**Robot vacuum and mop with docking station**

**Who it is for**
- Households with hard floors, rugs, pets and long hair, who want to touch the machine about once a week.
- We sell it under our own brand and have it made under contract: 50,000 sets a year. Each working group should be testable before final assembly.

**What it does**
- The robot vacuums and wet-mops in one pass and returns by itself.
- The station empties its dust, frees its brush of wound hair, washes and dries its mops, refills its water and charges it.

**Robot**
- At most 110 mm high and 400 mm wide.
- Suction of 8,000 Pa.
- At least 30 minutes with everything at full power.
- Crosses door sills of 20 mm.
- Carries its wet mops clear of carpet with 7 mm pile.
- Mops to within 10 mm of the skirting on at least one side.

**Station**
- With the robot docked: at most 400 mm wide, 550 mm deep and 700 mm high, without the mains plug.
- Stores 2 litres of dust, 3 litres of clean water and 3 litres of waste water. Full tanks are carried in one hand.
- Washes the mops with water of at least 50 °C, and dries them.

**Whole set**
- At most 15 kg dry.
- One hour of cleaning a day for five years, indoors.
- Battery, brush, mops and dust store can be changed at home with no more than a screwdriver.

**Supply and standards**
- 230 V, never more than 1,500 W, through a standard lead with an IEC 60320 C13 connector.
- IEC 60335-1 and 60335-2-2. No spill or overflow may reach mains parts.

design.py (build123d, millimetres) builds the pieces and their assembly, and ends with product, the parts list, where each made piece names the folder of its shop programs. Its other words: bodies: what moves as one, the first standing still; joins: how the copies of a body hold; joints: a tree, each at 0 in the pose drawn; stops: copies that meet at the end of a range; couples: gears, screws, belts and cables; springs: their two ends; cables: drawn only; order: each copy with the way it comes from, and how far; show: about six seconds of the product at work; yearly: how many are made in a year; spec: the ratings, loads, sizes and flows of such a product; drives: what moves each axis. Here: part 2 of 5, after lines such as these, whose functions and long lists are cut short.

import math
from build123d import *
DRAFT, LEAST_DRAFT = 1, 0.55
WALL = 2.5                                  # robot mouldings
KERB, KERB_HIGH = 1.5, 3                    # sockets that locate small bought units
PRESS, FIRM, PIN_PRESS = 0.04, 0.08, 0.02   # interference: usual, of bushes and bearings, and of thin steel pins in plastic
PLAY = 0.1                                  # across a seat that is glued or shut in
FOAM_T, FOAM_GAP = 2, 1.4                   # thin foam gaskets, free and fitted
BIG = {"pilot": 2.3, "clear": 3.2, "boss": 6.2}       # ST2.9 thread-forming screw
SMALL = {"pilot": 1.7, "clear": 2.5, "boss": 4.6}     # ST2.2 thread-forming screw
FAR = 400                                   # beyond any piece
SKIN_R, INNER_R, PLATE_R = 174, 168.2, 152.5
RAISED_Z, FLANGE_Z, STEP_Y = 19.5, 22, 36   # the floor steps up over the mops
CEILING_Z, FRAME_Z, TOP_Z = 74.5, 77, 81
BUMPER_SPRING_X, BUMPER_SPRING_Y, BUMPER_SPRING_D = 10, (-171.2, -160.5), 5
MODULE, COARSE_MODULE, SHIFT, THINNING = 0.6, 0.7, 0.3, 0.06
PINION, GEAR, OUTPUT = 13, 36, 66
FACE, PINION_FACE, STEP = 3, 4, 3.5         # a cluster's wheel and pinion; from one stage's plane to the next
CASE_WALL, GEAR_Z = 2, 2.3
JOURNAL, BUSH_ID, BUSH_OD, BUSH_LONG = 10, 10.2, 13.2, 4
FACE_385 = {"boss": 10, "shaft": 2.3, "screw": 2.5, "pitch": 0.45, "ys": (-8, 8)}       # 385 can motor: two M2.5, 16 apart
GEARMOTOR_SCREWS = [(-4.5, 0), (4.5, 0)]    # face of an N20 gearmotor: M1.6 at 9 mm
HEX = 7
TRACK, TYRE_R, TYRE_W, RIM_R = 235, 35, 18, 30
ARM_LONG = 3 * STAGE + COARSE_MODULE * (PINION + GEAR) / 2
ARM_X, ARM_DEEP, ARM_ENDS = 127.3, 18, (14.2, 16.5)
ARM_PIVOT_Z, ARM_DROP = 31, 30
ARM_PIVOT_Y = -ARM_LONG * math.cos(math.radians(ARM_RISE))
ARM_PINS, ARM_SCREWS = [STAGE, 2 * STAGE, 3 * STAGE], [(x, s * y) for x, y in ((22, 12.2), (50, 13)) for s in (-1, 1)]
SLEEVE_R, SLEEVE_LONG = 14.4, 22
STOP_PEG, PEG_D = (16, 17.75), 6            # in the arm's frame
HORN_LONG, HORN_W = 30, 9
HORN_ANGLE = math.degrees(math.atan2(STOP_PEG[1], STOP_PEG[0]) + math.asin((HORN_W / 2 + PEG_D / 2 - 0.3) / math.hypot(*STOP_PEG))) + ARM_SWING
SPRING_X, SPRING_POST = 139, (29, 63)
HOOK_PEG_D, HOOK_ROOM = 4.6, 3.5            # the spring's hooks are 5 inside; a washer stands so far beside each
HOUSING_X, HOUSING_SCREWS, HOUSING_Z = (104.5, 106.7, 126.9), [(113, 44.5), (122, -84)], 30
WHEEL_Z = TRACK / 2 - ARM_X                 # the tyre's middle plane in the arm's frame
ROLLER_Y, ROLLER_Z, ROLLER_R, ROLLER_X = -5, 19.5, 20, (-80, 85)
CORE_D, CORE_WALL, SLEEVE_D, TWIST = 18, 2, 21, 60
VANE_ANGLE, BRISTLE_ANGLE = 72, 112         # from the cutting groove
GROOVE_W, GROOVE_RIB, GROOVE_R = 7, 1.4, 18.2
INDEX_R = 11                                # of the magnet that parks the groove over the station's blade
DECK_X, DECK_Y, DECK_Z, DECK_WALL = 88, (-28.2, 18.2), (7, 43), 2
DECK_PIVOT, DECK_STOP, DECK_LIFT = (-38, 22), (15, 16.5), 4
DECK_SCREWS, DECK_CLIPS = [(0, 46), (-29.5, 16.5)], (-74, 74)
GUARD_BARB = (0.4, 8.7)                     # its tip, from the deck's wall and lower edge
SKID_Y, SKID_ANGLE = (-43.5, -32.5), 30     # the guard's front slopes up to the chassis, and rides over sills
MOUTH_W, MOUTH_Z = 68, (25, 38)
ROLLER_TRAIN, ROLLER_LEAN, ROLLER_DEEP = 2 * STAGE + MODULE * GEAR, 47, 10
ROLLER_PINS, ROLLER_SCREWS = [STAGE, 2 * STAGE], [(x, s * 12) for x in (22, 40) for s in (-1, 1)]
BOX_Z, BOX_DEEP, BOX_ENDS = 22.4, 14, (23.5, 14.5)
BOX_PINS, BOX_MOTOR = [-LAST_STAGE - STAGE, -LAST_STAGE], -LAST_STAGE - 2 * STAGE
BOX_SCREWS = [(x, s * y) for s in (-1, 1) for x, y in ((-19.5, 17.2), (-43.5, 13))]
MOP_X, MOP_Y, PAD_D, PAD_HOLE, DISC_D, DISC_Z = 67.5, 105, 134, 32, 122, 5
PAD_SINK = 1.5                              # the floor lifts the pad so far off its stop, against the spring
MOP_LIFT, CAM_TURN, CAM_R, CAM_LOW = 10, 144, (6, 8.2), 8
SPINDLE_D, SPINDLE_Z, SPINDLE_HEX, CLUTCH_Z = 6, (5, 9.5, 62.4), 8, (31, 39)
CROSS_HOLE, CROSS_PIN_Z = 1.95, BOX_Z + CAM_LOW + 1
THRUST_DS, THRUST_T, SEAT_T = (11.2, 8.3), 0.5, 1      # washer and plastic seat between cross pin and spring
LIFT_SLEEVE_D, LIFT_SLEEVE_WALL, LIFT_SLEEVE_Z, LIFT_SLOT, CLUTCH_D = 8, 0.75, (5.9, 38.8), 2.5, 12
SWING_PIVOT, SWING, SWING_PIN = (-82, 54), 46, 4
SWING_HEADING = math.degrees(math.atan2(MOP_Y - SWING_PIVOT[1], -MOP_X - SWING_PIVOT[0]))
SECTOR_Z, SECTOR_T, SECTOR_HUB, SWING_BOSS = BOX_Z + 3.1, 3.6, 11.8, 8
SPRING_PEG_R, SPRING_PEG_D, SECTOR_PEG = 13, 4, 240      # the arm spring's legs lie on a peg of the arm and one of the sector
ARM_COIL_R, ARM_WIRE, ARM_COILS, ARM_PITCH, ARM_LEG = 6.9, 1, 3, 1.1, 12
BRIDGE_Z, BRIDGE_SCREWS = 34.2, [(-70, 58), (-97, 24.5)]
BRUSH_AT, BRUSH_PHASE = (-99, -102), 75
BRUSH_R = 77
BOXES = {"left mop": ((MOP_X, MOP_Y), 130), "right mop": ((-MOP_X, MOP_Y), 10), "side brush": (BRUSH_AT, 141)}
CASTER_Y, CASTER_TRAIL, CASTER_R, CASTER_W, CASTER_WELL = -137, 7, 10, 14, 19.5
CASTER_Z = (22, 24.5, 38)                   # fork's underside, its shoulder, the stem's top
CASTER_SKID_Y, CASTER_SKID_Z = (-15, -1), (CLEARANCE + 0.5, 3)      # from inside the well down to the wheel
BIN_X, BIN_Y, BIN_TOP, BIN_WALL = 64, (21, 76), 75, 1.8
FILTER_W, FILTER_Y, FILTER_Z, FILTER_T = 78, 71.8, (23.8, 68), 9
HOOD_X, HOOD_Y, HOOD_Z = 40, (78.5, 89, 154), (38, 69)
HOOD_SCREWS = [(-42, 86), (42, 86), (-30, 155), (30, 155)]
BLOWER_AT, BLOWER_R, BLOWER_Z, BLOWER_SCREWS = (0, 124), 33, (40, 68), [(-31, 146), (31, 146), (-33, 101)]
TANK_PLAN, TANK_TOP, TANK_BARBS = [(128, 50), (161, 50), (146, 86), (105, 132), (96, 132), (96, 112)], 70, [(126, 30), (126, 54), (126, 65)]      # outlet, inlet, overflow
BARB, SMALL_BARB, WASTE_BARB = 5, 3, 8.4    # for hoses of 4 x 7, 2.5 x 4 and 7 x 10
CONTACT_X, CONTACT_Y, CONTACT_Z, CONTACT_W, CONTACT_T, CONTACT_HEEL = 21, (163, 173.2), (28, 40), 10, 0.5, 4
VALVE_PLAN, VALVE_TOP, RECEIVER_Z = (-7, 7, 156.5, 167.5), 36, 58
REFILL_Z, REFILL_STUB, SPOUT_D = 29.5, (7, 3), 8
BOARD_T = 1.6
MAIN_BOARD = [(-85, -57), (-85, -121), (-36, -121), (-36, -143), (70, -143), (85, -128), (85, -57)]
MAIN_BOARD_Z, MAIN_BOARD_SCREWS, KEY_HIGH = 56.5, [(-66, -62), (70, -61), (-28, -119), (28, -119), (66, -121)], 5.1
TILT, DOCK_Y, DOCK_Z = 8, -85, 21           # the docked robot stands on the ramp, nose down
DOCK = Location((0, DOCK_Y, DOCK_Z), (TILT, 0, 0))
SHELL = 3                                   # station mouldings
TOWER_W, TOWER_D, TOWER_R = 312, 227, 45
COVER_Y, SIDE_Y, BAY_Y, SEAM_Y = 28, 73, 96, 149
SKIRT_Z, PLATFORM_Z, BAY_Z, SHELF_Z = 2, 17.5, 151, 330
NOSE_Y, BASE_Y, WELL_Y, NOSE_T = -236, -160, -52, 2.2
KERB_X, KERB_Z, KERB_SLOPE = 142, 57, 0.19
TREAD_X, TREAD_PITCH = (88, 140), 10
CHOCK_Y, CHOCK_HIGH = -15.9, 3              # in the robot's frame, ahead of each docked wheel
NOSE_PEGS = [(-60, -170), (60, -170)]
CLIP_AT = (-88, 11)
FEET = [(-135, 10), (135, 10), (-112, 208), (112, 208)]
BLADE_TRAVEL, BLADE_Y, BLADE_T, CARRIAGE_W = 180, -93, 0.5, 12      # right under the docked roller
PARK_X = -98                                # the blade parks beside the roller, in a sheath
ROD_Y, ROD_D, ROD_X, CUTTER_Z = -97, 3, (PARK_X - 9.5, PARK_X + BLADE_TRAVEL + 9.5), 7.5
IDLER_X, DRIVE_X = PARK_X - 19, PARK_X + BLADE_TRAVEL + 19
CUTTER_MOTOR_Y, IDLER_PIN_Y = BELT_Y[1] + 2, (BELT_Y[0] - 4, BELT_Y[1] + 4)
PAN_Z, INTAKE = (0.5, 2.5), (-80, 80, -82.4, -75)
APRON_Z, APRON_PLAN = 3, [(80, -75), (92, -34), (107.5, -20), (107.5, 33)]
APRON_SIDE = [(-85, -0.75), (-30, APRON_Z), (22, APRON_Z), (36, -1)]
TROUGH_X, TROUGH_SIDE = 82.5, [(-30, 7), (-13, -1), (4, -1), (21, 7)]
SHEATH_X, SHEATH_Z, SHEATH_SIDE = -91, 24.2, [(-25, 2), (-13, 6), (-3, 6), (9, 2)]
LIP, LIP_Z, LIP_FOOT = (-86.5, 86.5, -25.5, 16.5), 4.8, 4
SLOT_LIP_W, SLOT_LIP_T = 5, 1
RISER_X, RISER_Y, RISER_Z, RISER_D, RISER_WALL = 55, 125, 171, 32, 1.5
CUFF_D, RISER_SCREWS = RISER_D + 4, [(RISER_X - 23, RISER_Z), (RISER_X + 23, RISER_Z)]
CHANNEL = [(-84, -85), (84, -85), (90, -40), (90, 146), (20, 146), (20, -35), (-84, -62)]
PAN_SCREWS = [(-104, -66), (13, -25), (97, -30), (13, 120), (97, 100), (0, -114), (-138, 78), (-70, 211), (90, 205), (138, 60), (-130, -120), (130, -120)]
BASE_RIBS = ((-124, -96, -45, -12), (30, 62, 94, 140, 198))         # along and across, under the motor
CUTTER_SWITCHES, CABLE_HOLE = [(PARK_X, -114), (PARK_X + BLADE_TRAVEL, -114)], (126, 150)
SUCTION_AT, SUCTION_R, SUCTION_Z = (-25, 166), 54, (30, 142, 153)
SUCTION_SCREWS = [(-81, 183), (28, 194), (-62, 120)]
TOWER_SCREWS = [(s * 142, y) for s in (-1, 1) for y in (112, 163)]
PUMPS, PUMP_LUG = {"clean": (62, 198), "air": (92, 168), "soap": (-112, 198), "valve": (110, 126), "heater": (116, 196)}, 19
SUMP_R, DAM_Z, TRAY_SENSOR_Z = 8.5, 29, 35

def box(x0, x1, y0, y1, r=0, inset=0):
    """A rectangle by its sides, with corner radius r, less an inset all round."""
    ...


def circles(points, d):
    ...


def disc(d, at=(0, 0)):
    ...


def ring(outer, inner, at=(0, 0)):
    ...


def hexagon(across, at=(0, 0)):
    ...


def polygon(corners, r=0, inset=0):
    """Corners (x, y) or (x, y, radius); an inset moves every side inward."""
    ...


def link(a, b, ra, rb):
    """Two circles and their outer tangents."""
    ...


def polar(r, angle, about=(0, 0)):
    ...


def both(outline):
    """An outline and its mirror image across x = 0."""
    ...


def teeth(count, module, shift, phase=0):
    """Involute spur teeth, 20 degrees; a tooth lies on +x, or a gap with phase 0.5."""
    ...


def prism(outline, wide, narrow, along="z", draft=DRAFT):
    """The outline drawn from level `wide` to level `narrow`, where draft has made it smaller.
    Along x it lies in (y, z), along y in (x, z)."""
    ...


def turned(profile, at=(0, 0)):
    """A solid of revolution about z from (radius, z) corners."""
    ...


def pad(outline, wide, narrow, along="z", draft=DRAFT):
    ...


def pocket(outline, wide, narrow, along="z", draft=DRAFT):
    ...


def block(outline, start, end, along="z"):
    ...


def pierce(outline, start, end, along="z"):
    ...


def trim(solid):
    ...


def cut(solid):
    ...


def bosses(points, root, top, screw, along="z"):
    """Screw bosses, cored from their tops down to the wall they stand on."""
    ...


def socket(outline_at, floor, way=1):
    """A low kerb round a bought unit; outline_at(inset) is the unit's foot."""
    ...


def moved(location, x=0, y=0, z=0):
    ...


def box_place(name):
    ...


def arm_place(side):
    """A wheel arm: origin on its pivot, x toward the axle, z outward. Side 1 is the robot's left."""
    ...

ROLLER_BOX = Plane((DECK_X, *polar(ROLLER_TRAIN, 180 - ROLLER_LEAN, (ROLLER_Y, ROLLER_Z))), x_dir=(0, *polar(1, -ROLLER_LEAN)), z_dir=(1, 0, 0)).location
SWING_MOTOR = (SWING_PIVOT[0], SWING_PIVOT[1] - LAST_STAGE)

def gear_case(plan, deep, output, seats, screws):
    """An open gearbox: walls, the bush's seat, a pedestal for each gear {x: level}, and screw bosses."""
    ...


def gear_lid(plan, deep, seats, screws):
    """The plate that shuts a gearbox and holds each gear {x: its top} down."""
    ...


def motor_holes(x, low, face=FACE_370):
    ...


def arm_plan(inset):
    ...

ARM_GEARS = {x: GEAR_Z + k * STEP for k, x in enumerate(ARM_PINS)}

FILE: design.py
def make_left_arm_cover(side=1):
    with BuildPart() as part:
        tops = {x: z + FACE + PINION_FACE + (x == ARM_PINS[-1]) for x, z in ARM_GEARS.items()}
        gear_lid(arm_plan, ARM_DEEP, tops, ARM_SCREWS)
        tip = polar(HORN_LONG, HORN_ANGLE)
        block(link((0, 0), tip, HORN_W / 2, HORN_W / 2), ARM_DEEP, ARM_DEEP + CASE_WALL)
        pad(disc(HOOK_PEG_D + 0.1, tip), ARM_DEEP, SPRING_X - ARM_X - HOOK_ROOM, draft=LEAST_DRAFT)
        pierce(disc(SMALL["pilot"], tip), SPRING_X - ARM_X - HOOK_ROOM, ARM_DEEP - 2)
        block(disc(12, (ARM_LONG, 0)), ARM_DEEP, ARM_DEEP - 0.5)
        pierce(disc(8.7, (ARM_LONG, 0)), ARM_DEEP - 0.5, ARM_DEEP + CASE_WALL)
        if side < 0:
            mirror(about=Plane.XZ, mode=Mode.REPLACE)
    return part.part


def make_right_arm_cover():
    return make_left_arm_cover(-1)


def make_wheel_gear():
    with BuildPart() as part:
        low, top = GEAR_Z + 3 * STEP, ARM_DEEP - 0.7
        block(teeth(GEAR, COARSE_MODULE, -SHIFT, 0.5), low, top)
        pierce(ring(19.5, 13), top, top - 2)
        block(disc(8.5), top, ARM_DEEP + CASE_WALL)
        pad(disc(11.4), low, GEAR_Z, draft=LEAST_DRAFT)
        block(disc(JOURNAL), GEAR_Z, -GEAR_Z)
        pad(hexagon(HEX), -GEAR_Z, WHEEL_Z - 0.5, draft=LEAST_DRAFT)
        pocket(disc(5.4), ARM_DEEP + CASE_WALL, -0.6, draft=LEAST_DRAFT)
        pierce(disc(BIG["pilot"]), WHEEL_Z - 0.5, -2.2)
    return part.part


def rim_line():
    """The crowned rim that keys the tyre."""
    return [(RIM_R - 0.3, WHEEL_Z - TYRE_W / 2), (RIM_R, WHEEL_Z - 0.5), (RIM_R - 0.3, WHEEL_Z + TYRE_W / 2)]


def make_wheel_hub():
    with BuildPart() as part:
        web, near, far = WHEEL_Z - 0.5, WHEEL_Z + TYRE_W / 2, WHEEL_Z - TYRE_W / 2
        add(turned([*rim_line(), (RIM_R - 2.1, near), (RIM_R - 2.4, web), (0, web), (0, web - 2), (RIM_R - 2.4, web - 2), (RIM_R - 2.1, far)]))
        spokes = [Rot(0, 0, a) * box(5, RIM_R - 1.5, -0.75, 0.75) for a in range(0, 360, 60)]
        pad(disc(12.4) + spokes, web, -GEAR_Z, draft=LEAST_DRAFT)
        pocket(hexagon(HEX + 0.06), -GEAR_Z, web, draft=LEAST_DRAFT)
        pierce(disc(BIG["clear"]), web - 2, web)
    return part.part


def make_tyre():
    with BuildPart() as part:
        near, far = WHEEL_Z + TYRE_W / 2, WHEEL_Z - TYRE_W / 2
        add(turned([*rim_line(), (TYRE_R, near), (TYRE_R, far)]))
        for edge, inner, first in ((near, WHEEL_Z + 1, 0), (far, WHEEL_Z - 1, 9)):
            pierce(Sketch() + [Rot(0, 0, a) * box(TYRE_R - 2, TYRE_R + 1, -1.8, 1.8) for a in range(first, 360, 18)], edge, inner)
    return part.part


def housing_lug(k):
    """The rear or the front lug."""
    (x, y), back = HOUSING_SCREWS[k], HOUSING_X[0]
    more = (x - back) * math.tan(math.radians(LEAST_DRAFT))
    return prism(box((37, -76)[k], y + math.copysign(4.5, y), HOUSING_Z - more, HOUSING_Z + WALL + more), back, x + 4.9, "x", LEAST_DRAFT)


def make_left_wheel_housing(side=1):
    """Shroud over the tyre, the arm's bearing, its stop and the spring's post; two fingers hold the roller deck down."""
    with BuildPart() as part:
        back, face, edge = HOUSING_X
        pivot, stop = (ARM_PIVOT_Y, ARM_PIVOT_Z), moved(arm_place(1), *STOP_PEG)[1:]
        shroud = lambda r, low: (disc(2 * r, (0, TYRE_R)) & box(-FAR, FAR, TYRE_R, FAR)) + box(-r, r, low, TYRE_R)
        low = FLANGE_Z + 0.3
        pad(shroud(38.4, low) + link(pivot, (-30, 42), SLEEVE_R + 2.1, 17), back, face, "x", LEAST_DRAFT)
        corner = (38.4, TYRE_R + 38.4)      # square, with two cells: it boxes in the spring's post, so that the shroud stays off the tyre
        pad(shroud(38.4, low) + polygon([(0, TYRE_R), (corner[0], TYRE_R), (*corner, 5), (0, corner[1])]) - shroud(36, low - 1), back, edge, "x", LEAST_DRAFT)
        cells = box(16, corner[0] - 2.2, TYRE_R + 16, corner[1] - 2.2) - shroud(38.2, low) - link(SPRING_POST, corner, PEG_D / 2, 1.1)
        pocket(cells, edge, face, "x", LEAST_DRAFT)
        pad(disc(2 * SLEEVE_R + 4, pivot), back, edge + 0.2, "x", LEAST_DRAFT)
        pad(link(pivot, stop, 1.3, 1.3) + link(stop, polar(37.6, 150, (0, TYRE_R)), 1.3, 1.3), back, edge, "x", LEAST_DRAFT)      # webs that brace the stop
        pocket(disc(2 * SLEEVE_R - 0.5, pivot), edge + 0.2, back, "x", LEAST_DRAFT)
        pad(disc(PEG_D + 0.45, stop), back, ARM_X + ARM_DEEP + CASE_WALL - 0.3, "x", LEAST_DRAFT)
        pad(disc(PEG_D + 0.8, SPRING_POST), back, SPRING_X - HOOK_ROOM, "x", LEAST_DRAFT)
        pad(disc(HOOK_PEG_D + 0.07, SPRING_POST), SPRING_X - HOOK_ROOM, SPRING_X + HOOK_ROOM, "x", LEAST_DRAFT)
        pocket(disc(3.4, stop), back, SPRING_X, "x", LEAST_DRAFT)
        pocket(disc(3.4, SPRING_POST), back, SPRING_X - 2 * HOOK_ROOM, "x", LEAST_DRAFT)
        pierce(disc(SMALL["pilot"], SPRING_POST), SPRING_X + HOOK_ROOM, SPRING_X - HOOK_ROOM, "x")
        x, y = HOUSING_SCREWS[1]
        past_brush = polygon([(back - 1, -76.5), (back + 3, -76.5), (x - 1.4, y - 5.5), (back - 1, y - 5.5)])
        slots = Sketch() + [link(at, (at[0] + 12, at[1]), 1.6, 1.8) for at in HOUSING_SCREWS]
        add((housing_lug(0) + housing_lug(1)) - prism(slots + past_brush, 0, TOP_Z, draft=0))
        lift = (DECK_STOP[0] - DECK_PIVOT[0]) * math.sin(math.radians(DECK_LIFT))
        for y, z in ((DECK_PIVOT[0], DECK_PIVOT[1] + 3.05), (DECK_STOP[0] + 0.5, DECK_STOP[1] + 2.9 + lift)):
            pad(box(y - 3, y + 1.5, z, z + 2.6), back, 91.5, "x", LEAST_DRAFT)
        if side < 0:
            mirror(about=Plane.YZ, mode=Mode.REPLACE)
    return part.part


def make_right_wheel_housing():
    return make_left_wheel_housing(-1)


def spring_ends(side):
    """Where a wheel's spring leaves the arm's horn, and where it meets the housing's post."""
    horn = Vector(moved(arm_place(1), *polar(HORN_LONG, HORN_ANGLE), SPRING_X - ARM_X))
    post = Vector(SPRING_X, *SPRING_POST)
    way = (post - horn).normalized()
    return [(side * p.X, p.Y, p.Z) for p in (horn + way * HOOK_PEG_D / 2, post - way * HOOK_PEG_D / 2)]


def coil(outer, wire, long):
    with BuildPart() as part:
        block(ring(outer, outer - 2 * wire), 0, long)
    return part.part


# Each wheel's spring pulls with 16.5 N, and presses the tyre down with 8 N while the raised pads slide up the ramp
WHEEL_SPRING = (6.6, 0.8, math.dist(*spring_ends(1)))      # outside, wire, fitted length
THRUST_Z = CAM_LOW + 2
MOP_SPRING_Z = THRUST_Z + THRUST_T + SEAT_T
MOP_SPRING = (10.4, 0.7, CLUTCH_Z[0] - MOP_SPRING_Z)
BUMPER_SPRING = (BUMPER_SPRING_D, 0.35, BUMPER_SPRING_Y[1] - BUMPER_SPRING_Y[0])


def make_wheel_spring():
    return coil(*WHEEL_SPRING)


def make_mop_spring():
    return coil(*MOP_SPRING)


def make_thrust_washer():
    """Lies on the cross pin and turns with it."""
    return flat_seal(ring(*THRUST_DS), THRUST_T)


def make_spring_seat():
    """Stands still under the spring, and slides on the washer."""
    return flat_seal(ring(*THRUST_DS), SEAT_T)


def make_bumper_spring():
    return coil(*BUMPER_SPRING)


def box_plan(inset):
    return link((0, 0), (BOX_MOTOR, 0), BOX_ENDS[0] - inset, BOX_ENDS[1] - inset)


BOX_GEARS = dict(zip(BOX_PINS, (GEAR_Z + STEP, GEAR_Z)))


def upright_case():
    gear_case(box_plan, BOX_DEEP, 0, BOX_GEARS, BOX_SCREWS)


def make_gearbox():
    with BuildPart() as part:
        upright_case()
        pocket(circles(BOX_SCREWS[:2], SMALL["pilot"] + 0.06), 0, BOX_DEEP / 2, draft=LEAST_DRAFT)
    return part.part


ARM_EYE = moved(box_place("right mop").inverse(), *SWING_PIVOT)[:2]


def make_mop_arm():
    """The right gearbox, with a neck to its pivot and a peg for the spring and the sector's finger."""
    with BuildPart() as part:
        top = BRIDGE_Z - BOX_Z - 0.2
        upright_case()
        block(link((0, 0), ARM_EYE, 11, 6) - box_plan(1), 0, 3)
        pad(disc(SWING_BOSS, ARM_EYE), 3, top, draft=LEAST_DRAFT)
        pad(disc(SPRING_PEG_D + 0.04, polar(SPRING_PEG_R, SWING_HEADING - BOXES["right mop"][1], ARM_EYE)), 3, top - 2, draft=LEAST_DRAFT)
        pierce(disc(SWING_PIN + 0.1, ARM_EYE), 0, BOX_DEEP)
    return part.part


def make_arm_sector():
    """Turns on the arm's boss. Its finger draws the arm in; outward it works only through the spring, so a knock just folds the mop back."""
    with BuildPart() as part:
        sector = teeth(OUTPUT, MODULE, -SHIFT, 0.5) & polygon([(0, 0), polar(40, -SWING - 8.5), polar(40, 10.9)])
        finger = Rot(0, 0, SWING_HEADING) * box(0, SPRING_PEG_R + 3, SPRING_PEG_D / 2, SPRING_PEG_D / 2 + 4, 1)
        block(Rot(0, 0, -90) * sector + disc(SECTOR_HUB + 4) + finger, 0, SECTOR_T)
        pad(disc(SECTOR_HUB) + disc(SPRING_PEG_D + 0.08, polar(SPRING_PEG_R, SECTOR_PEG)), SECTOR_T, BRIDGE_Z - SECTOR_Z - 0.2, draft=LEAST_DRAFT)
        pierce(disc(SWING_BOSS + 0.2), 0, BRIDGE_Z - SECTOR_Z)
    return part.part


# The arm's spring winds upward and anticlockwise, from the arm's peg to the sector's
LEG_LEAD = math.degrees(math.acos((ARM_COIL_R + (ARM_WIRE + SPRING_PEG_D) / 2) / SPRING_PEG_R))
COIL_START = SWING_HEADING + LEG_LEAD
COIL_TURN = SECTOR_PEG - LEG_LEAD - COIL_START + 360 * ARM_COILS
COIL_HIGH = ARM_PITCH * COIL_TURN / 360


def arm_spring_legs():
    """Root and tip of the lower and the upper leg."""
    ends = [(COIL_START, -90, ARM_WIRE / 2), (COIL_START + COIL_TURN, 90, ARM_WIRE / 2 + COIL_HIGH)]
    return [(Vector(*polar(ARM_COIL_R, a), z), Vector(*polar(ARM_LEG, a + off, polar(ARM_COIL_R, a)), z)) for a, off, z in ends]


def make_arm_spring():
    with BuildPart() as part:
        block(ring(2 * ARM_COIL_R + ARM_WIRE + 0.04, 2 * ARM_COIL_R - ARM_WIRE - 0.04), -0.02, COIL_HIGH + ARM_WIRE + 0.02)
        for root, tip in arm_spring_legs():
            add(Solid.make_cylinder(ARM_WIRE / 2, ARM_LEG, Plane(root, z_dir=tip - root)))
    return part.part


def upright_lid():
    gear_lid(box_plan, BOX_DEEP, {x: z + FACE + PINION_FACE for x, z in BOX_GEARS.items()}, BOX_SCREWS)
    motor_holes(BOX_MOTOR, BOX_DEEP)
    pad(ring(21.8, 18), BOX_DEEP, GEAR_Z + STEP + 0.2, draft=LEAST_DRAFT)


def make_brush_lid():
    with BuildPart() as part:
        upright_lid()
    return part.part


def make_mop_lid():
    """Its tower holds the spring and the one-way clutch."""
    with BuildPart() as part:
        upright_lid()
        pad(disc(21.8), BOX_DEEP + CASE_WALL, CLUTCH_Z[0] + 3.5)
        pad(disc(CLUTCH_D + 4.2), CLUTCH_Z[0], CLUTCH_Z[1] + 1.5)
        pocket(disc(18), BOX_DEEP, CLUTCH_Z[0] + 1.5)
        pierce(disc(CLUTCH_D - FIRM), CLUTCH_Z[0], CLUTCH_Z[1])
        pierce(disc(SPINDLE_D + 0.3), CLUTCH_Z[1], CLUTCH_Z[1] + 1.5)
    return part.part


def output_gear():
    block(teeth(OUTPUT, MODULE, -SHIFT, 0.5), GEAR_Z, GEAR_Z + STEP)
    block(disc(JOURNAL + 3), GEAR_Z, BUSH_LONG / 2)
    block(disc(JOURNAL), GEAR_Z, -BUSH_LONG / 2)


def make_left_mop_gear(hand=1):
    """Two helical ramps carry the spindle's cross pin: forward drives it, backward lifts it."""
    with BuildPart() as part:
        output_gear()
        top = CAM_LOW + MOP_LIFT + 2.5
        pad(ring(2 * CAM_R[1] + 0.3, 2 * CAM_R[0] - 0.3), GEAR_Z + STEP, top, draft=LEAST_DRAFT)
        rails = [Edge.make_helix(MOP_LIFT * 360 / CAM_TURN, MOP_LIFT, r, (0, 0, CAM_LOW - 0.2)) for r in (CAM_R[0] - 1, CAM_R[1] + 1)]
        ramp = Solid.extrude(Face.make_surface_from_curves(*rails), (0, 0, 20))
        for turn in (0, 180):
            cut(ramp.rotate(Axis.Z, turn))
        pocket(box(-12, 12, -1.15, 1.15), top, CAM_LOW, draft=LEAST_DRAFT)
        pierce(Rot(0, 0, CAM_TURN) * box(-12, 12, -1.05, 1.05), top, CAM_LOW + MOP_LIFT - 0.25)
        pierce(disc(SPINDLE_D + 0.2), -BUSH_LONG / 2, GEAR_Z + STEP)
        if hand < 0:
            mirror(about=Plane.XZ, mode=Mode.REPLACE)
    return part.part


def make_right_mop_gear():
    return make_left_mop_gear(-1)


def make_spindle():
    with BuildPart() as part:
        block(hexagon(SPINDLE_HEX), *SPINDLE_Z[:2])
        block(disc(SPINDLE_D), *SPINDLE_Z[1:])
        pierce(disc(CROSS_HOLE, (0, CROSS_PIN_Z)), -SPINDLE_D, SPINDLE_D, "x")
    return part.part


LIFT_SLOT_END = CAM_LOW + 1 + MOP_LIFT + 0.5


def make_lift_sleeve():
    """The clutch grips this sleeve, so that the spindle is free to rise; its slots take the cross pin."""
    with BuildPart() as part:
        block(ring(LIFT_SLEEVE_D, LIFT_SLEEVE_D - 2 * LIFT_SLEEVE_WALL), *LIFT_SLEEVE_Z)
        pierce(link((0, 0), (0, LIFT_SLOT_END), LIFT_SLOT / 2, LIFT_SLOT / 2), -LIFT_SLEEVE_D, LIFT_SLEEVE_D, "x")
    return part.part


def make_mop_disc():
    with BuildPart() as part:
        block(disc(DISC_D), DISC_Z, DISC_Z + 2)
        pierce(circles([polar(39, a) for a in range(0, 360, 45)], 20), DISC_Z, DISC_Z + 2)      # water falls through on to the pad
        pad(disc(13), DISC_Z + 2, SPINDLE_Z[1])
        pad(disc(10), DISC_Z, 1.8)
        pocket(hexagon(SPINDLE_HEX + 0.25), SPINDLE_Z[1], DISC_Z, draft=LEAST_DRAFT)
        pierce(disc(6 + PLAY), DISC_Z, DISC_Z - 2)
    return part.part


def make_mop_pad():
    return flat_seal(ring(PAD_D, PAD_HOLE), DISC_Z + PAD_SINK)


def gearmotor_foot(inset=0):
    return box(-6, 6, -5, 5, inset=inset)       # N20 gearmotor

def make_arm_bridge():
    with BuildPart() as part:
        top = BRIDGE_Z + 2
        plan = link(SWING_PIVOT, SWING_MOTOR, 6, 10) + link(SWING_PIVOT, BRIDGE_SCREWS[0], 5, 3.5) + link(SWING_MOTOR, BRIDGE_SCREWS[1], 6, 3.5)
        block(plan, BRIDGE_Z, top)
        pad(disc(8.4, SWING_PIVOT), top, top + 7)
        motor_face = Location(SWING_MOTOR) * (disc(4.1) + circles(GEARMOTOR_SCREWS, 1.8))
        pierce(disc(SWING_PIN - PRESS, SWING_PIVOT) + motor_face + circles(BRIDGE_SCREWS, SMALL["clear"]), BRIDGE_Z, top + 7)
    return part.part


def d_shaft(d):
    return disc(d) & box(-d, d, -d, d / 2 - 0.5)


def make_arm_pinion():
    with BuildPart() as part:
        block(teeth(PINION, MODULE, SHIFT), 0, PINION_FACE)
        pierce(Rot(0, 0, 90) * d_shaft(3 - PRESS), 0, PINION_FACE)
    return part.part


BRUSH_HUB_Z, BRUSH_HUB_D = (3.5, 5.5, 10.5), 24
BRUSH_KEYS = [polar(9, a) for a in range(30, 360, 60)]      # the rubber runs through these holes in the hub, and heads over below
BRUSH_SLOPE = [(16, BRUSH_HUB_Z[0]), (50, 0)]               # the arms come down to the floor


def make_brush_gear():
    with BuildPart() as part:
        output_gear()
        tip, shoulder = BRUSH_HUB_Z[1] - BOX_Z, BRUSH_HUB_Z[2] - BOX_Z
        pad(disc(JOURNAL - 0.2), -BUSH_LONG / 2, shoulder, draft=LEAST_DRAFT)
        pad(hexagon(HEX), shoulder, tip, draft=LEAST_DRAFT)
        pocket(disc(5.4), GEAR_Z + STEP, shoulder + 2)
        pierce(disc(SMALL["pilot"]), tip, shoulder + 0.6)
    return part.part


def brush_keys():
    low, web, _ = BRUSH_HUB_Z
    return prism(circles(BRUSH_KEYS, 2.2), low, web, draft=0) + prism(circles(BRUSH_KEYS, 3.4), low, low + 0.8, draft=0)


def make_brush_hub():
    with BuildPart() as part:
        low, web, top = BRUSH_HUB_Z
        block(disc(BRUSH_HUB_D), low, web)
        pad(disc(12), web, top)
        pocket(hexagon(HEX + 0.06), top, web, draft=LEAST_DRAFT)
        pierce(disc(SMALL["clear"]), low, web)
        cut(brush_keys())
    return part.part


def make_brush_arms():
    """The arms are narrow where they pass under the cliff sensors."""
    with BuildPart() as part:
        low, web, top = BRUSH_HUB_Z
        half = [(BRUSH_HUB_D / 2, 3.2), (30, 1.7), (BRUSH_R, 2.5)]
        arm = polygon(half + [(r, -w) for r, w in half[::-1]])
        under = [(10, low), *BRUSH_SLOPE, (BRUSH_R + 1, 0)]
        block(Sketch() + [Rot(0, 0, BRUSH_PHASE + a) * arm for a in (0, 120, 240)], 0, top)
        trim(turned(under + [(r, z + 2.4) for r, z in under[::-1]]))
        block(disc(BRUSH_HUB_D + 4), low, web + 1.5)
        pierce(disc(BRUSH_HUB_D), low, web)
        pierce(disc(14), web, web + 1.5)
        add(brush_keys())
    return part.part


# ---------------------------------------------------------------- robot: roller deck
def deck_section(inset):
    (front, rear), (low, top) = DECK_Y, DECK_Z
    return polygon([(front + inset, low), (rear - inset, low), (rear - inset - 0.4, top - inset, 4 - inset), (front + inset + 0.4, top - inset, 20 - inset)])


def deck_room():
    inner = DECK_X - DECK_WALL
    return prism(deck_section(DECK_WALL), -inner, inner, "x", 0) & prism(box(-inner, inner, -FAR, FAR), DECK_Z[0], 50, draft=LEAST_DRAFT)


def skid(z):
    """A line that rises toward the front from level z, by its two ends."""
    front, root = SKID_Y
    return [(front, z + (root - front) * math.tan(math.radians(SKID_ANGLE))), (root, z)]


INDEX_AT = polar(INDEX_R, 90 - TILT, (ROLLER_Y, ROLLER_Z))      # in the dock, straight above the roller's axis


def make_roller_deck():
    with BuildPart() as part:
        low, axis, inner = DECK_Z[0], (ROLLER_Y, ROLLER_Z), DECK_X - DECK_WALL
        block(deck_section(0), -DECK_X, DECK_X, "x")
        cheek = polygon([*skid(low), (-20, low), (-20, 34), (DECK_PIVOT[0] - 5, 27, 4)])
        for s in (-1, 1):
            add(prism(cheek, s * (inner - 1), s * DECK_X, "x", 0) & prism(box(s * (inner - 0.6), s * FAR, -FAR, FAR), low, 50, draft=LEAST_DRAFT))
            pad(circles([DECK_PIVOT, DECK_STOP], 6), s * DECK_X, s * 95.5, "x", LEAST_DRAFT)
        (top_y, top_z), (front_y, front_z) = DECK_SCREWS
        lugs = link((top_y, top_z), (top_y, top_z - 4), 2.2, 2.3) + (link((front_y, front_z), (front_y, 0), 2.2, 2.45) & box(-FAR, FAR, low, FAR))
        add(prism(lugs, DECK_X, DECK_X - 9, "x", 0) & prism(box(DECK_X - 8.5, FAR, -FAR, FAR), low, 50, draft=LEAST_DRAFT))
        pad(Sketch() + [box(x - 5, x + 5, DECK_Y[0] - 1.2, DECK_Y[1] + 1.2) for x in DECK_CLIPS], low, low + 8)
        cut(deck_room())
        for s in (-1, 1):
            pierce(circles([DECK_PIVOT, DECK_STOP], 2.6), s * 96, s * (DECK_X + 0.5), "x")
        pierce(circles(DECK_SCREWS, SMALL["pilot"]), DECK_X, DECK_X - 7, "x")
        pierce(link(axis, (ROLLER_Y, -10), 8.15, 8.5), inner - 1, DECK_X, "x")
        saddle = deck_section(1) - link(axis, (ROLLER_Y, -10), 7.05, 7.4)
        add(prism(saddle, -inner - 0.5, -inner + 2.4, "x", 0) - prism(box(-inner + 2, 0, -FAR, FAR), low, 50, draft=LEAST_DRAFT))
        pierce(box(-MOUTH_W / 2, MOUTH_W / 2, *MOUTH_Z, 3), DECK_Y[1] - 4, DECK_Y[1], "y")
        pierce(disc(5 + PLAY, INDEX_AT), -DECK_X, -inner + 3, "x")
    return part.part


def make_roller_guard():
    """Its barbs slope at 45 degrees underneath, so that a finger in its window pulls it off when the roller is cleaned."""
    with BuildPart() as part:
        low, (front, rear), (tip, high) = DECK_Z[0], DECK_Y, GUARD_BARB
        block(polygon([(-DECK_X, SKID_Y[1]), (DECK_X - 0.5, SKID_Y[1]), (DECK_X - 0.5, rear + 2.9, 3), (-DECK_X, rear + 2.9, 3)]), low, low - WALL)
        block(polygon(skid(low) + skid(low - WALL)[::-1]), -DECK_X, DECK_X - 0.5, "x")
        pierce(box(ROLLER_X[0], ROLLER_X[1], ROLLER_Y - 16.5, ROLLER_Y + 16.5, 3), low, low - WALL)
        pad(box(-DECK_X + 2.4, -DECK_X + 5, ROLLER_Y - 6, ROLLER_Y + 6), low, ROLLER_Z - 7.05)      # holds the bearing cap up
        for x in DECK_CLIPS:
            for wall, s in ((front, -1), (rear, 1)):
                hook = [(1.5, low), (2.8, low), (2.6, low + 11), (1.6, low + 11), (tip, low + high + 0.3), (tip, low + high), (tip + 1, low + high - 1)]
                add(prism(polygon([(wall + s * y, z) for y, z in hook]), x - 5, x + 5, "x", 0) & prism(box(x - 4.5, x + 4.5, -FAR, FAR), low, 20))
                pierce(box(x - 4.5, x + 4.5, wall - s * 0.6, wall + s * 1.5), low, low - WALL)
    return part.part


def flat_seal(outline, thick):
    with BuildPart() as part:
        block(outline, 0, thick)
    return part.part


def make_mouth_seal():
    mouth = lambda inset: box(-MOUTH_W / 2, MOUTH_W / 2, *MOUTH_Z, 3, inset)
    return flat_seal(mouth(-4) - mouth(1), 5)


def roller_plan(inset):
    return link((0, 0), (ROLLER_TRAIN, 0), 15 - inset, 15 - inset)


ROLLER_GEARS = dict(zip(ROLLER_PINS, (GEAR_Z, GEAR_Z + STEP)))
ROLLER_LUGS = [moved(ROLLER_BOX.inverse(), DECK_X, *p)[:2] for p in DECK_SCREWS]


def roller_lugs():
    return Sketch() + [link(p, (p[0], math.copysign(12, p[1])), 3, 4) for p in ROLLER_LUGS] - roller_plan(1)


def make_roller_gearbox():
    with BuildPart() as part:
        gear_case(roller_plan, ROLLER_DEEP, ROLLER_TRAIN, ROLLER_GEARS, ROLLER_SCREWS)
        motor_holes(0, 0, FACE_385)
        block(roller_lugs() - circles(ROLLER_LUGS, SMALL["clear"]), 0, 1.5)
    return part.part


def make_roller_lid():
    with BuildPart() as part:
        top = GEAR_Z + 2 * STEP
        gear_lid(roller_plan, ROLLER_DEEP, dict.fromkeys(ROLLER_PINS, top), ROLLER_SCREWS)
        block(disc(9, (ROLLER_TRAIN, 0)), ROLLER_DEEP, top + 0.2)
        pierce(disc(4.15, (ROLLER_TRAIN, 0)), top, ROLLER_DEEP + CASE_WALL)
    return part.part


def make_roller_gear():
    with BuildPart() as part:
        low = GEAR_Z + STEP
        block(teeth(GEAR, MODULE, SHIFT), low, low + STEP)
        block(disc(4), low + STEP, ROLLER_DEEP + CASE_WALL)
        pad(disc(12), low, GEAR_Z - 0.1)
        block(disc(JOURNAL), GEAR_Z, -BUSH_LONG / 2)
        pocket(hexagon(6.15), -BUSH_LONG / 2, low + 1, draft=LEAST_DRAFT)
    return part.part


# The roller's pieces lie along z, from its idle end
ROLLER_LONG, PLUG_FLANGE = ROLLER_X[1] - ROLLER_X[0], 2


def make_roller_core():
    with BuildPart() as part:
        block(ring(CORE_D, CORE_D - 2 * CORE_WALL), PLUG_FLANGE, ROLLER_LONG - PLUG_FLANGE)
    return part.part


def chevron(section):
    """A row that winds forward to the roller's middle and back again."""
    half = ROLLER_LONG / 2 - PLUG_FLANGE - 1
    face = section.face().moved(Location((0, 0, ROLLER_LONG / 2)))
    row = Solid.extrude_linear_with_rotation(face, (0, 0, 0), (0, 0, half), -TWIST)
    return [row, row.mirror(Plane.XY.offset(ROLLER_LONG / 2))]


def make_roller_blades():
    """Between the rows lie two straight grooves. Their ribs hold wound hair off the sleeve, and the station's blade runs between them."""
    with BuildPart() as part:
        block(ring(SLEEVE_D, CORE_D), PLUG_FLANGE, ROLLER_LONG - PLUG_FLANGE)
        ribs = both(box(GROOVE_W / 2, GROOVE_W / 2 + GROOVE_RIB, PLUG_FLANGE + 1, ROLLER_LONG - PLUG_FLANGE - 1))
        for s, turn in ((1, 0), (-1, 180)):
            pad(ribs, s * CORE_D / 2, s * GROOVE_R, "x", LEAST_DRAFT)
            add(chevron(Rot(0, 0, turn + VANE_ANGLE - TWIST / 2) * box(SLEEVE_D / 2 - 0.7, ROLLER_R - 1, -0.7, 0.7)))
    return part.part


def make_bristle_row():
    with BuildPart() as part:
        add(chevron(Rot(0, 0, -TWIST / 2) * polygon([(SLEEVE_D / 2, -1), (ROLLER_R - 0.1, -1.8), (ROLLER_R - 0.1, 1.8), (SLEEVE_D / 2, 1)])))
    return part.part


def roller_plug():
    """Flange on z = 0 to 2, shank glued into the core above it."""
    block(disc(SLEEVE_D + 1), 0, PLUG_FLANGE)
    pad(disc(CORE_D - 2 * CORE_WALL - PLAY / 2), PLUG_FLANGE, PLUG_FLANGE + 8, draft=LEAST_DRAFT)
    pocket(disc(10), PLUG_FLANGE + 8, PLUG_FLANGE)


def make_idle_plug():
    with BuildPart() as part:
        roller_plug()
        block(link((-INDEX_R + 3, 0), (-INDEX_R, 0), 4.5, 3.5), 0, PLUG_FLANGE)
        pierce(disc(4 + PLAY, (-INDEX_R, 0)), 0, PLUG_FLANGE)
        block(disc(5.4), 0, -0.6)
        block(disc(4 + PRESS), -0.6, -4.5)
    return part.part


def make_drive_plug():
    """Its hexagon tapers, so that the roller tilts out of the deck once the guard is off."""
    with BuildPart() as part:
        roller_plug()
        pad(hexagon(6.1), 0, -5.5, draft=5)
        pocket(disc(2.2), PLUG_FLANGE, -4)
    return part.part


def make_bearing_cap():
    with BuildPart() as part:
        block(disc(14), -0.6, -5.7)
        pierce(disc(9 - FIRM), -0.6, -4.6)      # 684 bearing
        pierce(disc(6.5), -4.6, -5.7)
    return part.part


# ---------------------------------------------------------------- robot: caster, air and water
def make_caster_fork():
    """Its cheeks run forward as skids, which lift the small wheel on to a sill."""
    with BuildPart() as part:
        low, shoulder, top = CASTER_Z
        nose, heel = zip(CASTER_SKID_Y, CASTER_SKID_Z)
        block(disc(2 * CASTER_WELL - 2), low, shoulder)
        pad(disc(7.1), shoulder, top, draft=LEAST_DRAFT)
        pierce(disc(BIG["pilot"]), top, low + 2)
        cheek = polygon([(nose[0] - 0.2, low), (CASTER_TRAIL + 4.2, low), (CASTER_TRAIL + 3.8, heel[1], 3), (*heel, 3), nose])
        for s in (-1, 1):
            add(prism(cheek, s * 6, s * 11, "x", 0) & prism(box(s * (CASTER_W / 2 + 0.15), s * 9.9, -FAR, FAR), low, 0, draft=LEAST_DRAFT))
        pierce(disc(3 - PIN_PRESS, (CASTER_TRAIL, CASTER_R)), -11, 11, "x")
    return part.part


def make_caster_wheel():
    with BuildPart() as part:
        half = CASTER_W / 2
        side = [(1.6, half), (3.6, half), (3.7, 1), (CASTER_R - 2.6, 1), (CASTER_R - 2.5, half - 0.5), (CASTER_R - 1, half - 0.5), (CASTER_R - 0.1, 3)]
        add(turned([*side, (CASTER_R, 0), *[(r, -z) for r, z in side[::-1]]]))
    return part.part


def bin_plan(inset=0):
    return box(-BIN_X, BIN_X, *BIN_Y, 10, inset)


def make_bin():
    with BuildPart() as part:
        pad(bin_plan(), BIN_TOP, FLANGE_Z, draft=LEAST_DRAFT)
        pocket(bin_plan(BIN_WALL), BIN_TOP, FLANGE_Z + BIN_WALL, draft=LEAST_DRAFT)
        front = FILTER_Y - FILTER_T
        rail = box(FILTER_W / 2, FILTER_W / 2 + 2.3, front - 2.3, BIN_Y[1] - 1) + box(FILTER_W / 2 - 3, FILTER_W / 2 + 1, front - 2.3, front)
        pad(both(rail), FLANGE_Z + BIN_WALL, FILTER_Z[1], draft=LEAST_DRAFT)
        pierce(bin_mouth(), BIN_Y[0], BIN_Y[0] + 4, "y")
        pierce(suction_window(), BIN_Y[1], BIN_Y[1] - 4, "y")
    return part.part


def bin_mouth():
    return box(-MOUTH_W / 2, MOUTH_W / 2, MOUTH_Z[0] + 1, MOUTH_Z[1] + 2, 3)


def suction_window(inset=0):
    return box(-33, 33, 28, 62, 3, inset)


FLAP_AT, FLAP_T, BIN_SKIRT = (-42, 38), 2, 4.2
FLAP_POSTS, FLAP_POST_Z = [(-6, 24.5), (6, 24.5)], BIN_TOP - 4      # from the middle of the air inlet
LEAF_W, LEAF_T, LEAF_R, LEAF_YS = 20, 0.2, 1, (27.5, 21, 9.5, -9)   # heel, the two bends, tip


def make_bin_lid():
    with BuildPart() as part:
        x, y = FLAP_AT
        pad(bin_plan() + box(0, BIN_X + 4, 42, 55, 2), BIN_TOP + BIN_WALL, BIN_TOP)
        pad(bin_plan(BIN_SKIRT) - bin_plan(BIN_SKIRT + 1.5), BIN_TOP, BIN_TOP - 3.5, draft=LEAST_DRAFT)
        pad(box(-FILTER_W / 2 + 11, FILTER_W / 2 - 11, 66, 67.6), BIN_TOP, FILTER_Z[1])
        pierce(box(x - 8, x + 8, y - 7, y + 7, 2), BIN_TOP, BIN_TOP + BIN_WALL)      # air comes in here when the station empties the bin
        bosses([(x + dx, y + dy) for dx, dy in FLAP_POSTS], BIN_TOP + 0.8, FLAP_POST_Z, SMALL)
    return part.part


def make_bin_flap():
    return flat_seal(box(-12, 12, -10, 28.5, 2) - circles(FLAP_POSTS, SMALL["boss"] - 0.2), FLAP_T)


LEAF_RISE = BIN_TOP - FLAP_T - FLAP_POST_Z


def make_flap_spring():
    """Bent further than it sits, it holds the flap shut with 2.2 N: the blower's 8 kPa pull with 1.8 N, the station's 20 kPa with 4.5 N."""
    with BuildPart() as part:
        heel, root, knee, tip = LEAF_YS
        shift = LEAF_T * math.tan(math.atan2(LEAF_RISE, root - knee) / 2)
        upper = [(heel, LEAF_T), (root + shift, LEAF_T, LEAF_R), (knee + shift, LEAF_RISE + LEAF_T, LEAF_R + LEAF_T), (tip, LEAF_RISE + LEAF_T)]
        block(polygon(upper + [(tip, LEAF_RISE), (knee, LEAF_RISE, LEAF_R), (root, 0, LEAF_R + LEAF_T), (heel, 0)]), -LEAF_W / 2, LEAF_W / 2, "x")
        pierce(circles(FLAP_POSTS, SMALL["clear"]), 0, LEAF_T)
    return part.part


def lip_seal(bore, band, tip, face, back, along="z"):
    """A band that is stretched on a skirt, with a thin lip at one face that bends against the wall round it."""
    block(band - bore, face, back, along)
    block(tip - bore, face, face + math.copysign(0.8, back - face), along)


def make_bin_gasket():
    with BuildPart() as part:
        lip_seal(bin_plan(BIN_SKIRT + 0.2), bin_plan(BIN_SKIRT - 1.2), bin_plan(BIN_WALL - 0.3), BIN_TOP - 1, BIN_TOP - 3.4)
    return part.part


def make_filter_seal():
    return flat_seal(suction_window(-3.6) - suction_window(), 3)


def make_blower_seal():
    return flat_seal(ring(45, 38), FOAM_T)


def make_suction_seal():
    return flat_seal(suction_window(-5) - suction_window(), 5)


def make_blower_duct():
    with BuildPart() as part:
        front, step, rear = HOOD_Y
        tunnel = lambda inset: polygon([(-HOOD_X, front, 3), (HOOD_X, front, 3), (HOOD_X, rear, 10), (-HOOD_X, rear, 10)], inset=inset)
        plenum = lambda inset: polygon([(-HOOD_X, front, 3), (HOOD_X, front, 3), (HOOD_X, step + 2, 3), (-HOOD_X, step + 2, 3)], inset=inset)
        pad(tunnel(0), FLANGE_Z, HOOD_Z[0])
        pad(plenum(0), FLANGE_Z, HOOD_Z[1])
        pocket(tunnel(2), FLANGE_Z, HOOD_Z[0] - 2)
        pocket(plenum(2), FLANGE_Z, HOOD_Z[1] - 2)
        block(disc(45, BLOWER_AT), HOOD_Z[0], BLOWER_Z[0] - FOAM_GAP)
        pocket(disc(38, BLOWER_AT), HOOD_Z[0] - 2, BLOWER_Z[0])
        bosses(BLOWER_SCREWS, HOOD_Z[0], HOOD_Z[0] + 8, SMALL)
        pad(circles(HOOD_SCREWS, 5), FLANGE_Z, FLANGE_Z + 9)
        pocket(circles(HOOD_SCREWS, SMALL["pilot"] + 0.1), FLANGE_Z, FLANGE_Z + 7.6)
        pierce(suction_window(), front - 1, front + 4, "y")
    return part.part


def make_water_tank():
    """It breathes through its overflow, which lets what is too much run down on the left mop and into the wash tray."""
    with BuildPart() as part:
        plan = lambda inset: polygon(TANK_PLAN, 3.5, inset)
        pad(plan(0), TANK_TOP, FLANGE_Z, draft=LEAST_DRAFT)
        x = TANK_PLAN[-1][0]
        pad(circles(TANK_BARBS, SMALL_BARB + 0.2), x + 1, x - 6, "x")
        pocket(plan(1.5), TANK_TOP, FLANGE_Z + 1.5, draft=LEAST_DRAFT)
        pierce(circles(TANK_BARBS, 1.6), x - 6, x + 3, "x")
    return part.part


def make_water_tank_lid():
    with BuildPart() as part:
        pad(polygon(TANK_PLAN, 3.5), TANK_TOP + 2, TANK_TOP)
        pad(polygon(TANK_PLAN, 3.5, 1.6) - polygon(TANK_PLAN, 3.5, 2.8), TANK_TOP, TANK_TOP - 2)
    return part.part


CONE_APEX, CONE_LONG = 2.1, SKIN_R - VALVE_PLAN[3]      # along the refill seal, from the valve's back
CONE_ANGLE, CONE_SQUEEZE = 45, 0.3                      # the ball squeezes it against the stub's end, well outside the bores


def make_refill_seal():
    """Stretched on the refill valve's stub. The station's ball-nosed spout seats in its cone at any tilt."""
    with BuildPart() as part:
        (stub, long), throat, slope = REFILL_STUB, 2, math.tan(math.radians(CONE_ANGLE))
        bore = [(stub / 2 - 0.15, 0), (stub / 2 - 0.15, long), (throat, long), (throat, CONE_APEX + throat / slope), ((CONE_LONG - CONE_APEX) * slope, CONE_LONG)]
        add(turned([*bore, (5.6, CONE_LONG), (5.4, 0)]))
    return part.part


def make_charging_contact():
    """Foot on z = 0 with its screw at the origin; the face stands up at the rear."""
    with BuildPart() as part:
        reach, high, t = CONTACT_Y[1] - CONTACT_Y[0], CONTACT_Z[1] - CONTACT_Z[0], CONTACT_T
        section = polygon([(-CONTACT_HEEL, 0), (reach, 0, 3 * t), (reach, high), (reach - t, high), (reach - t, t, 2 * t), (-CONTACT_HEEL, t)])
        block(section, -CONTACT_W / 2, CONTACT_W / 2, "x")
        pierce(disc(SMALL["clear"]), 0, t)
    return part.part


def make_main_board():
    with BuildPart() as part:
        block(polygon(MAIN_BOARD) - circles(MAIN_BOARD_SCREWS, BIG["clear"]), 0, BOARD_T)
    return part.part


# ---------------------------------------------------------------- station: base
def ramp_z(y):
    return DOCK_Z + (y - DOCK_Y) * math.tan(math.radians(TILT))


def kerb_z(y):
    return KERB_Z + (y - SIDE_Y) * KERB_SLOPE


def across(profile):
    """A side profile, drawn right across the station."""
    return prism(polygon(profile), -TOWER_W, TOWER_W, "x", 0)


def on_ramp(side, to, drop):
    """A side line in the robot's frame, filled to a level, drawn right across and lowered by drop."""
    return Pos(0, 0, -drop) * DOCK * across([*side, (side[-1][0], to), (side[0][0], to)])


def trough(drop=0):
    return on_ramp(TROUGH_SIDE, 12, drop) & prism(box(-TROUGH_X - drop, TROUGH_X + drop, -FAR, FAR), 30, 0, draft=LEAST_DRAFT)


def apron(drop):
    """It steers the wheels, and leads the raised pads gently over the seal and the blade's sheath."""
    half = [(x, moved(DOCK, 0, y)[1]) for x, y in APRON_PLAN]
    plan = polygon(half + [(-x, y) for x, y in half[::-1]], inset=drop)
    upright = lambda outline: prism(outline, 0, 30, draft=LEAST_DRAFT)
    sheath = on_ramp(SHEATH_SIDE, -6, drop) & upright(box(-FAR, SHEATH_X - drop, -FAR, FAR))
    return ((on_ramp(APRON_SIDE, -6, drop) + sheath) & upright(plan)) - trough(drop)


def ramp_body(plan, drop):
    """The plan drawn up to the ramp, which ends at the wash well, and to the kerbs beside it; all lowered by drop."""
    flat = NOSE_Y + (NOSE_T - ramp_z(NOSE_Y)) / math.tan(math.radians(TILT))
    well = WELL_Y - drop
    line = [(NOSE_Y - 1, NOSE_T), (flat, NOSE_T), (well, ramp_z(well)), (well + 0.2, PLATFORM_Z), (TOWER_D, PLATFORM_Z)]
    floor = [(y, z - drop) for y, z in line] + [(TOWER_D, -9), (NOSE_Y - 1, -9)]
    kerb = [(-230, kerb_z(-230) - drop), (SIDE_Y + 1, kerb_z(SIDE_Y + 1) - drop), (SIDE_Y + 1, -9), (-230, -9)]
    strips = prism(both(box(KERB_X + drop, FAR, -230, SIDE_Y - 0.2 - drop)), 0, KERB_Z + 1, draft=LEAST_DRAFT)
    return prism(plan, 0, KERB_Z + 1, draft=LEAST_DRAFT) & (across(floor) + (across(kerb) & strips))


def base_plan(inset=0):
    half, inner, rear = TOWER_W / 2, TOWER_W / 2 - 4.8, TOWER_D - 3.8
    right = [(half, BASE_Y), (half, SIDE_Y - 0.2), (inner, SIDE_Y - 0.2), (inner, rear, TOWER_R - 3)]
    return polygon(right + [(-c[0], *c[1:]) for c in right[::-1]], inset=inset)


def treads(y0, y1):
    """Grip ribs under the wheels, with a gap in which each wheel comes to rest."""
    rows = [y for y in range(-138, 30, TREAD_PITCH) if not -20 < y < 11 and y0 < moved(DOCK, 0, y)[1] < y1]
    reach = lambda y: TREAD_X[1] - max(0, -118 - y) * 0.7
    inner = lambda y: TREAD_X[0] if y < -50 else 109
    return DOCK * prism(Sketch() + [both(box(inner(y), reach(y), y - 1.5, y + 1.5)) for y in rows], -0.5, 0.8, draft=15)


def pump_screws(name):
    x, y = PUMPS[name]
    return [(x, y - PUMP_LUG), (x, y + PUMP_LUG)]


def spread(points):
    return [p for group in points for p in group]


def base_skin():
    return ramp_body(base_plan(), 0) + apron(0) - trough()


def base_room():
    return ramp_body(base_plan(SHELL), SHELL) + apron(SHELL)


def blade_slot(play):
    return box(PARK_X - CARRIAGE_W / 2 - 1, PARK_X + BLADE_TRAVEL + CARRIAGE_W / 2 + 1, BLADE_Y - play, BLADE_Y + BLADE_T + play)


def clip_slots():
    y, z = CLIP_AT
    return (ring(14, 9.4, CLIP_AT) - box(y - 9, y, z - 2, z + 2)) + box(y + 13, y + 15.5, z - 4, z + 6) + box(y - 18, y - 4.5, z - 4.3, z - 2)


def make_base():
    with BuildPart() as part:
        add(base_skin())
        cut(base_room())
        add(treads(BASE_Y + 3, WELL_Y - 3))
        add(DOCK * prism(both(box(109, TREAD_X[1], CHOCK_Y - 1.5, CHOCK_Y + 1.5)), -0.5, CHOCK_HIGH, draft=10))

        # A dam closes the wash well at the rear, higher than its front edge, so that no flood reaches the mains parts
        pad(box(-KERB_X - 2, KERB_X + 2, SIDE_Y - 2, BAY_Y - 0.4) - box(-KERB_X, KERB_X, 0, BAY_Y - 2.4), PLATFORM_Z, DAM_Z, draft=LEAST_DRAFT)

        # Underside: dust channel, the cutter's keepers and screw bosses
        under = ramp_body(base_plan(1), 1.5) + apron(1.5)
        keepers = [(box(x, x + 2.5, ROD_Y - 2, ROD_Y + 2), CUTTER_Z + ROD_D / 2) for x in (ROD_X[0], ROD_X[1] - 2.5)]
        keepers += [(box(DRIVE_X - 1.2, DRIVE_X + 1.2, CUTTER_MOTOR_Y + 1, CUTTER_MOTOR_Y + 21), CUTTER_Z + 5)]
        keepers += [(box(IDLER_X - 1.5, IDLER_X + 1.5, y, y + 2), CUTTER_Z + 1.5) for y in (IDLER_PIN_Y[0], IDLER_PIN_Y[1] - 2)]
        hanging = [(polygon(CHANNEL, 6) - polygon(CHANNEL, 6, 2.4), PAN_Z[1] + FOAM_GAP), (circles(PAN_SCREWS, 5.4), PAN_Z[0] + 4), (circles(FEET, 12) - circles(FEET, 6), 3)]
        deck_screws = TOWER_SCREWS + SUCTION_SCREWS + spread(pump_screws(name) for name in PUMPS)
        ribs = [box(x - 1.1, x + 1.1, -15, 204) for x in BASE_RIBS[0]] + [box(-139, 21, y - 1.1, y + 1.1) for y in BASE_RIBS[1]]
        hanging += [(circles(deck_screws, 6.6), PLATFORM_Z - 9)] + [(rib, PAN_Z[1] + FOAM_GAP) for rib in ribs]
        for outline, low in keepers + hanging:
            add(prism(outline, 26, low, draft=LEAST_DRAFT) & under)
        pierce(circles(PAN_SCREWS, SMALL["pilot"]), 0, 12.5)
        pierce(circles(deck_screws, BIG["pilot"]), PLATFORM_Z, PLATFORM_Z - 9)
        pocket(box(*INTAKE, 3), 25, 14, draft=LEAST_DRAFT)
        pocket(blade_slot(0.55), 14, SHEATH_Z, draft=LEAST_DRAFT)
        block(ring(CUFF_D + 4, CUFF_D, (RISER_X, RISER_Y)) + disc(15, CABLE_HOLE), PLATFORM_Z, PLATFORM_Z + KERB_HIGH)
        pierce(disc(RISER_D - 3, (RISER_X, RISER_Y)), PLATFORM_Z, PLATFORM_Z - SHELL)
        pocket(disc(12, CABLE_HOLE), PLATFORM_Z + KERB_HIGH, PLATFORM_Z - SHELL, draft=LEAST_DRAFT)
        socket(lambda inset: disc(56 - 2 * inset, SUCTION_AT), PLATFORM_Z)

        # Tongues for the ramp; the clip in each side; the rear stands clear of the floor on its feet
        for x, y in NOSE_PEGS:
            block(box(x - 10, x + 10, y - 6, BASE_Y + 1, 2), 0, WALL)
            block(ring(7, 3, (x, y)), WALL, WALL + 3)
        for s in (-1, 1):
            pierce(clip_slots(), s * (TOWER_W / 2 - 4), s * TOWER_W / 2, "x")
        pierce(box(-FAR, FAR, -20, FAR), 0, SKIRT_Z)
    return part.part


SLOT_Y = (BLADE_Y + BLADE_T / 2 - DOCK_Y) / math.cos(math.radians(TILT))      # where the blade passes the ramp's plane, in the robot's frame
LEAN = math.tan(math.radians(TILT))


def make_intake_seal():
    """A low bead with sloping flanks round the trough, which meets the robot's roller guard."""
    with BuildPart() as part:
        land, crest = APRON_Z + 0.6, 0.5
        flank = math.degrees(math.atan2(LIP_FOOT - crest, LIP_Z - land))
        block(box(*LIP, 6, -LIP_FOOT), APRON_Z, land)
        pad(box(*LIP, 6, -LIP_FOOT), land, LIP_Z, draft=flank)
        pocket(box(*LIP, 6, crest), LIP_Z, land, draft=flank)
        pierce(box(*LIP, 6, LIP_FOOT), APRON_Z, land)
        y = SLOT_Y + land * LEAN
        pierce(box(-FAR, 0, y - 0.8, y + 0.8), APRON_Z, LIP_Z)
    return part.part


def make_slot_lip():
    """Two of them meet under the blade's slot and keep air and grit out."""
    return flat_seal(box(-TROUGH_X - 2.5, TROUGH_X + 2.5, 0, SLOT_LIP_W), SLOT_LIP_T)
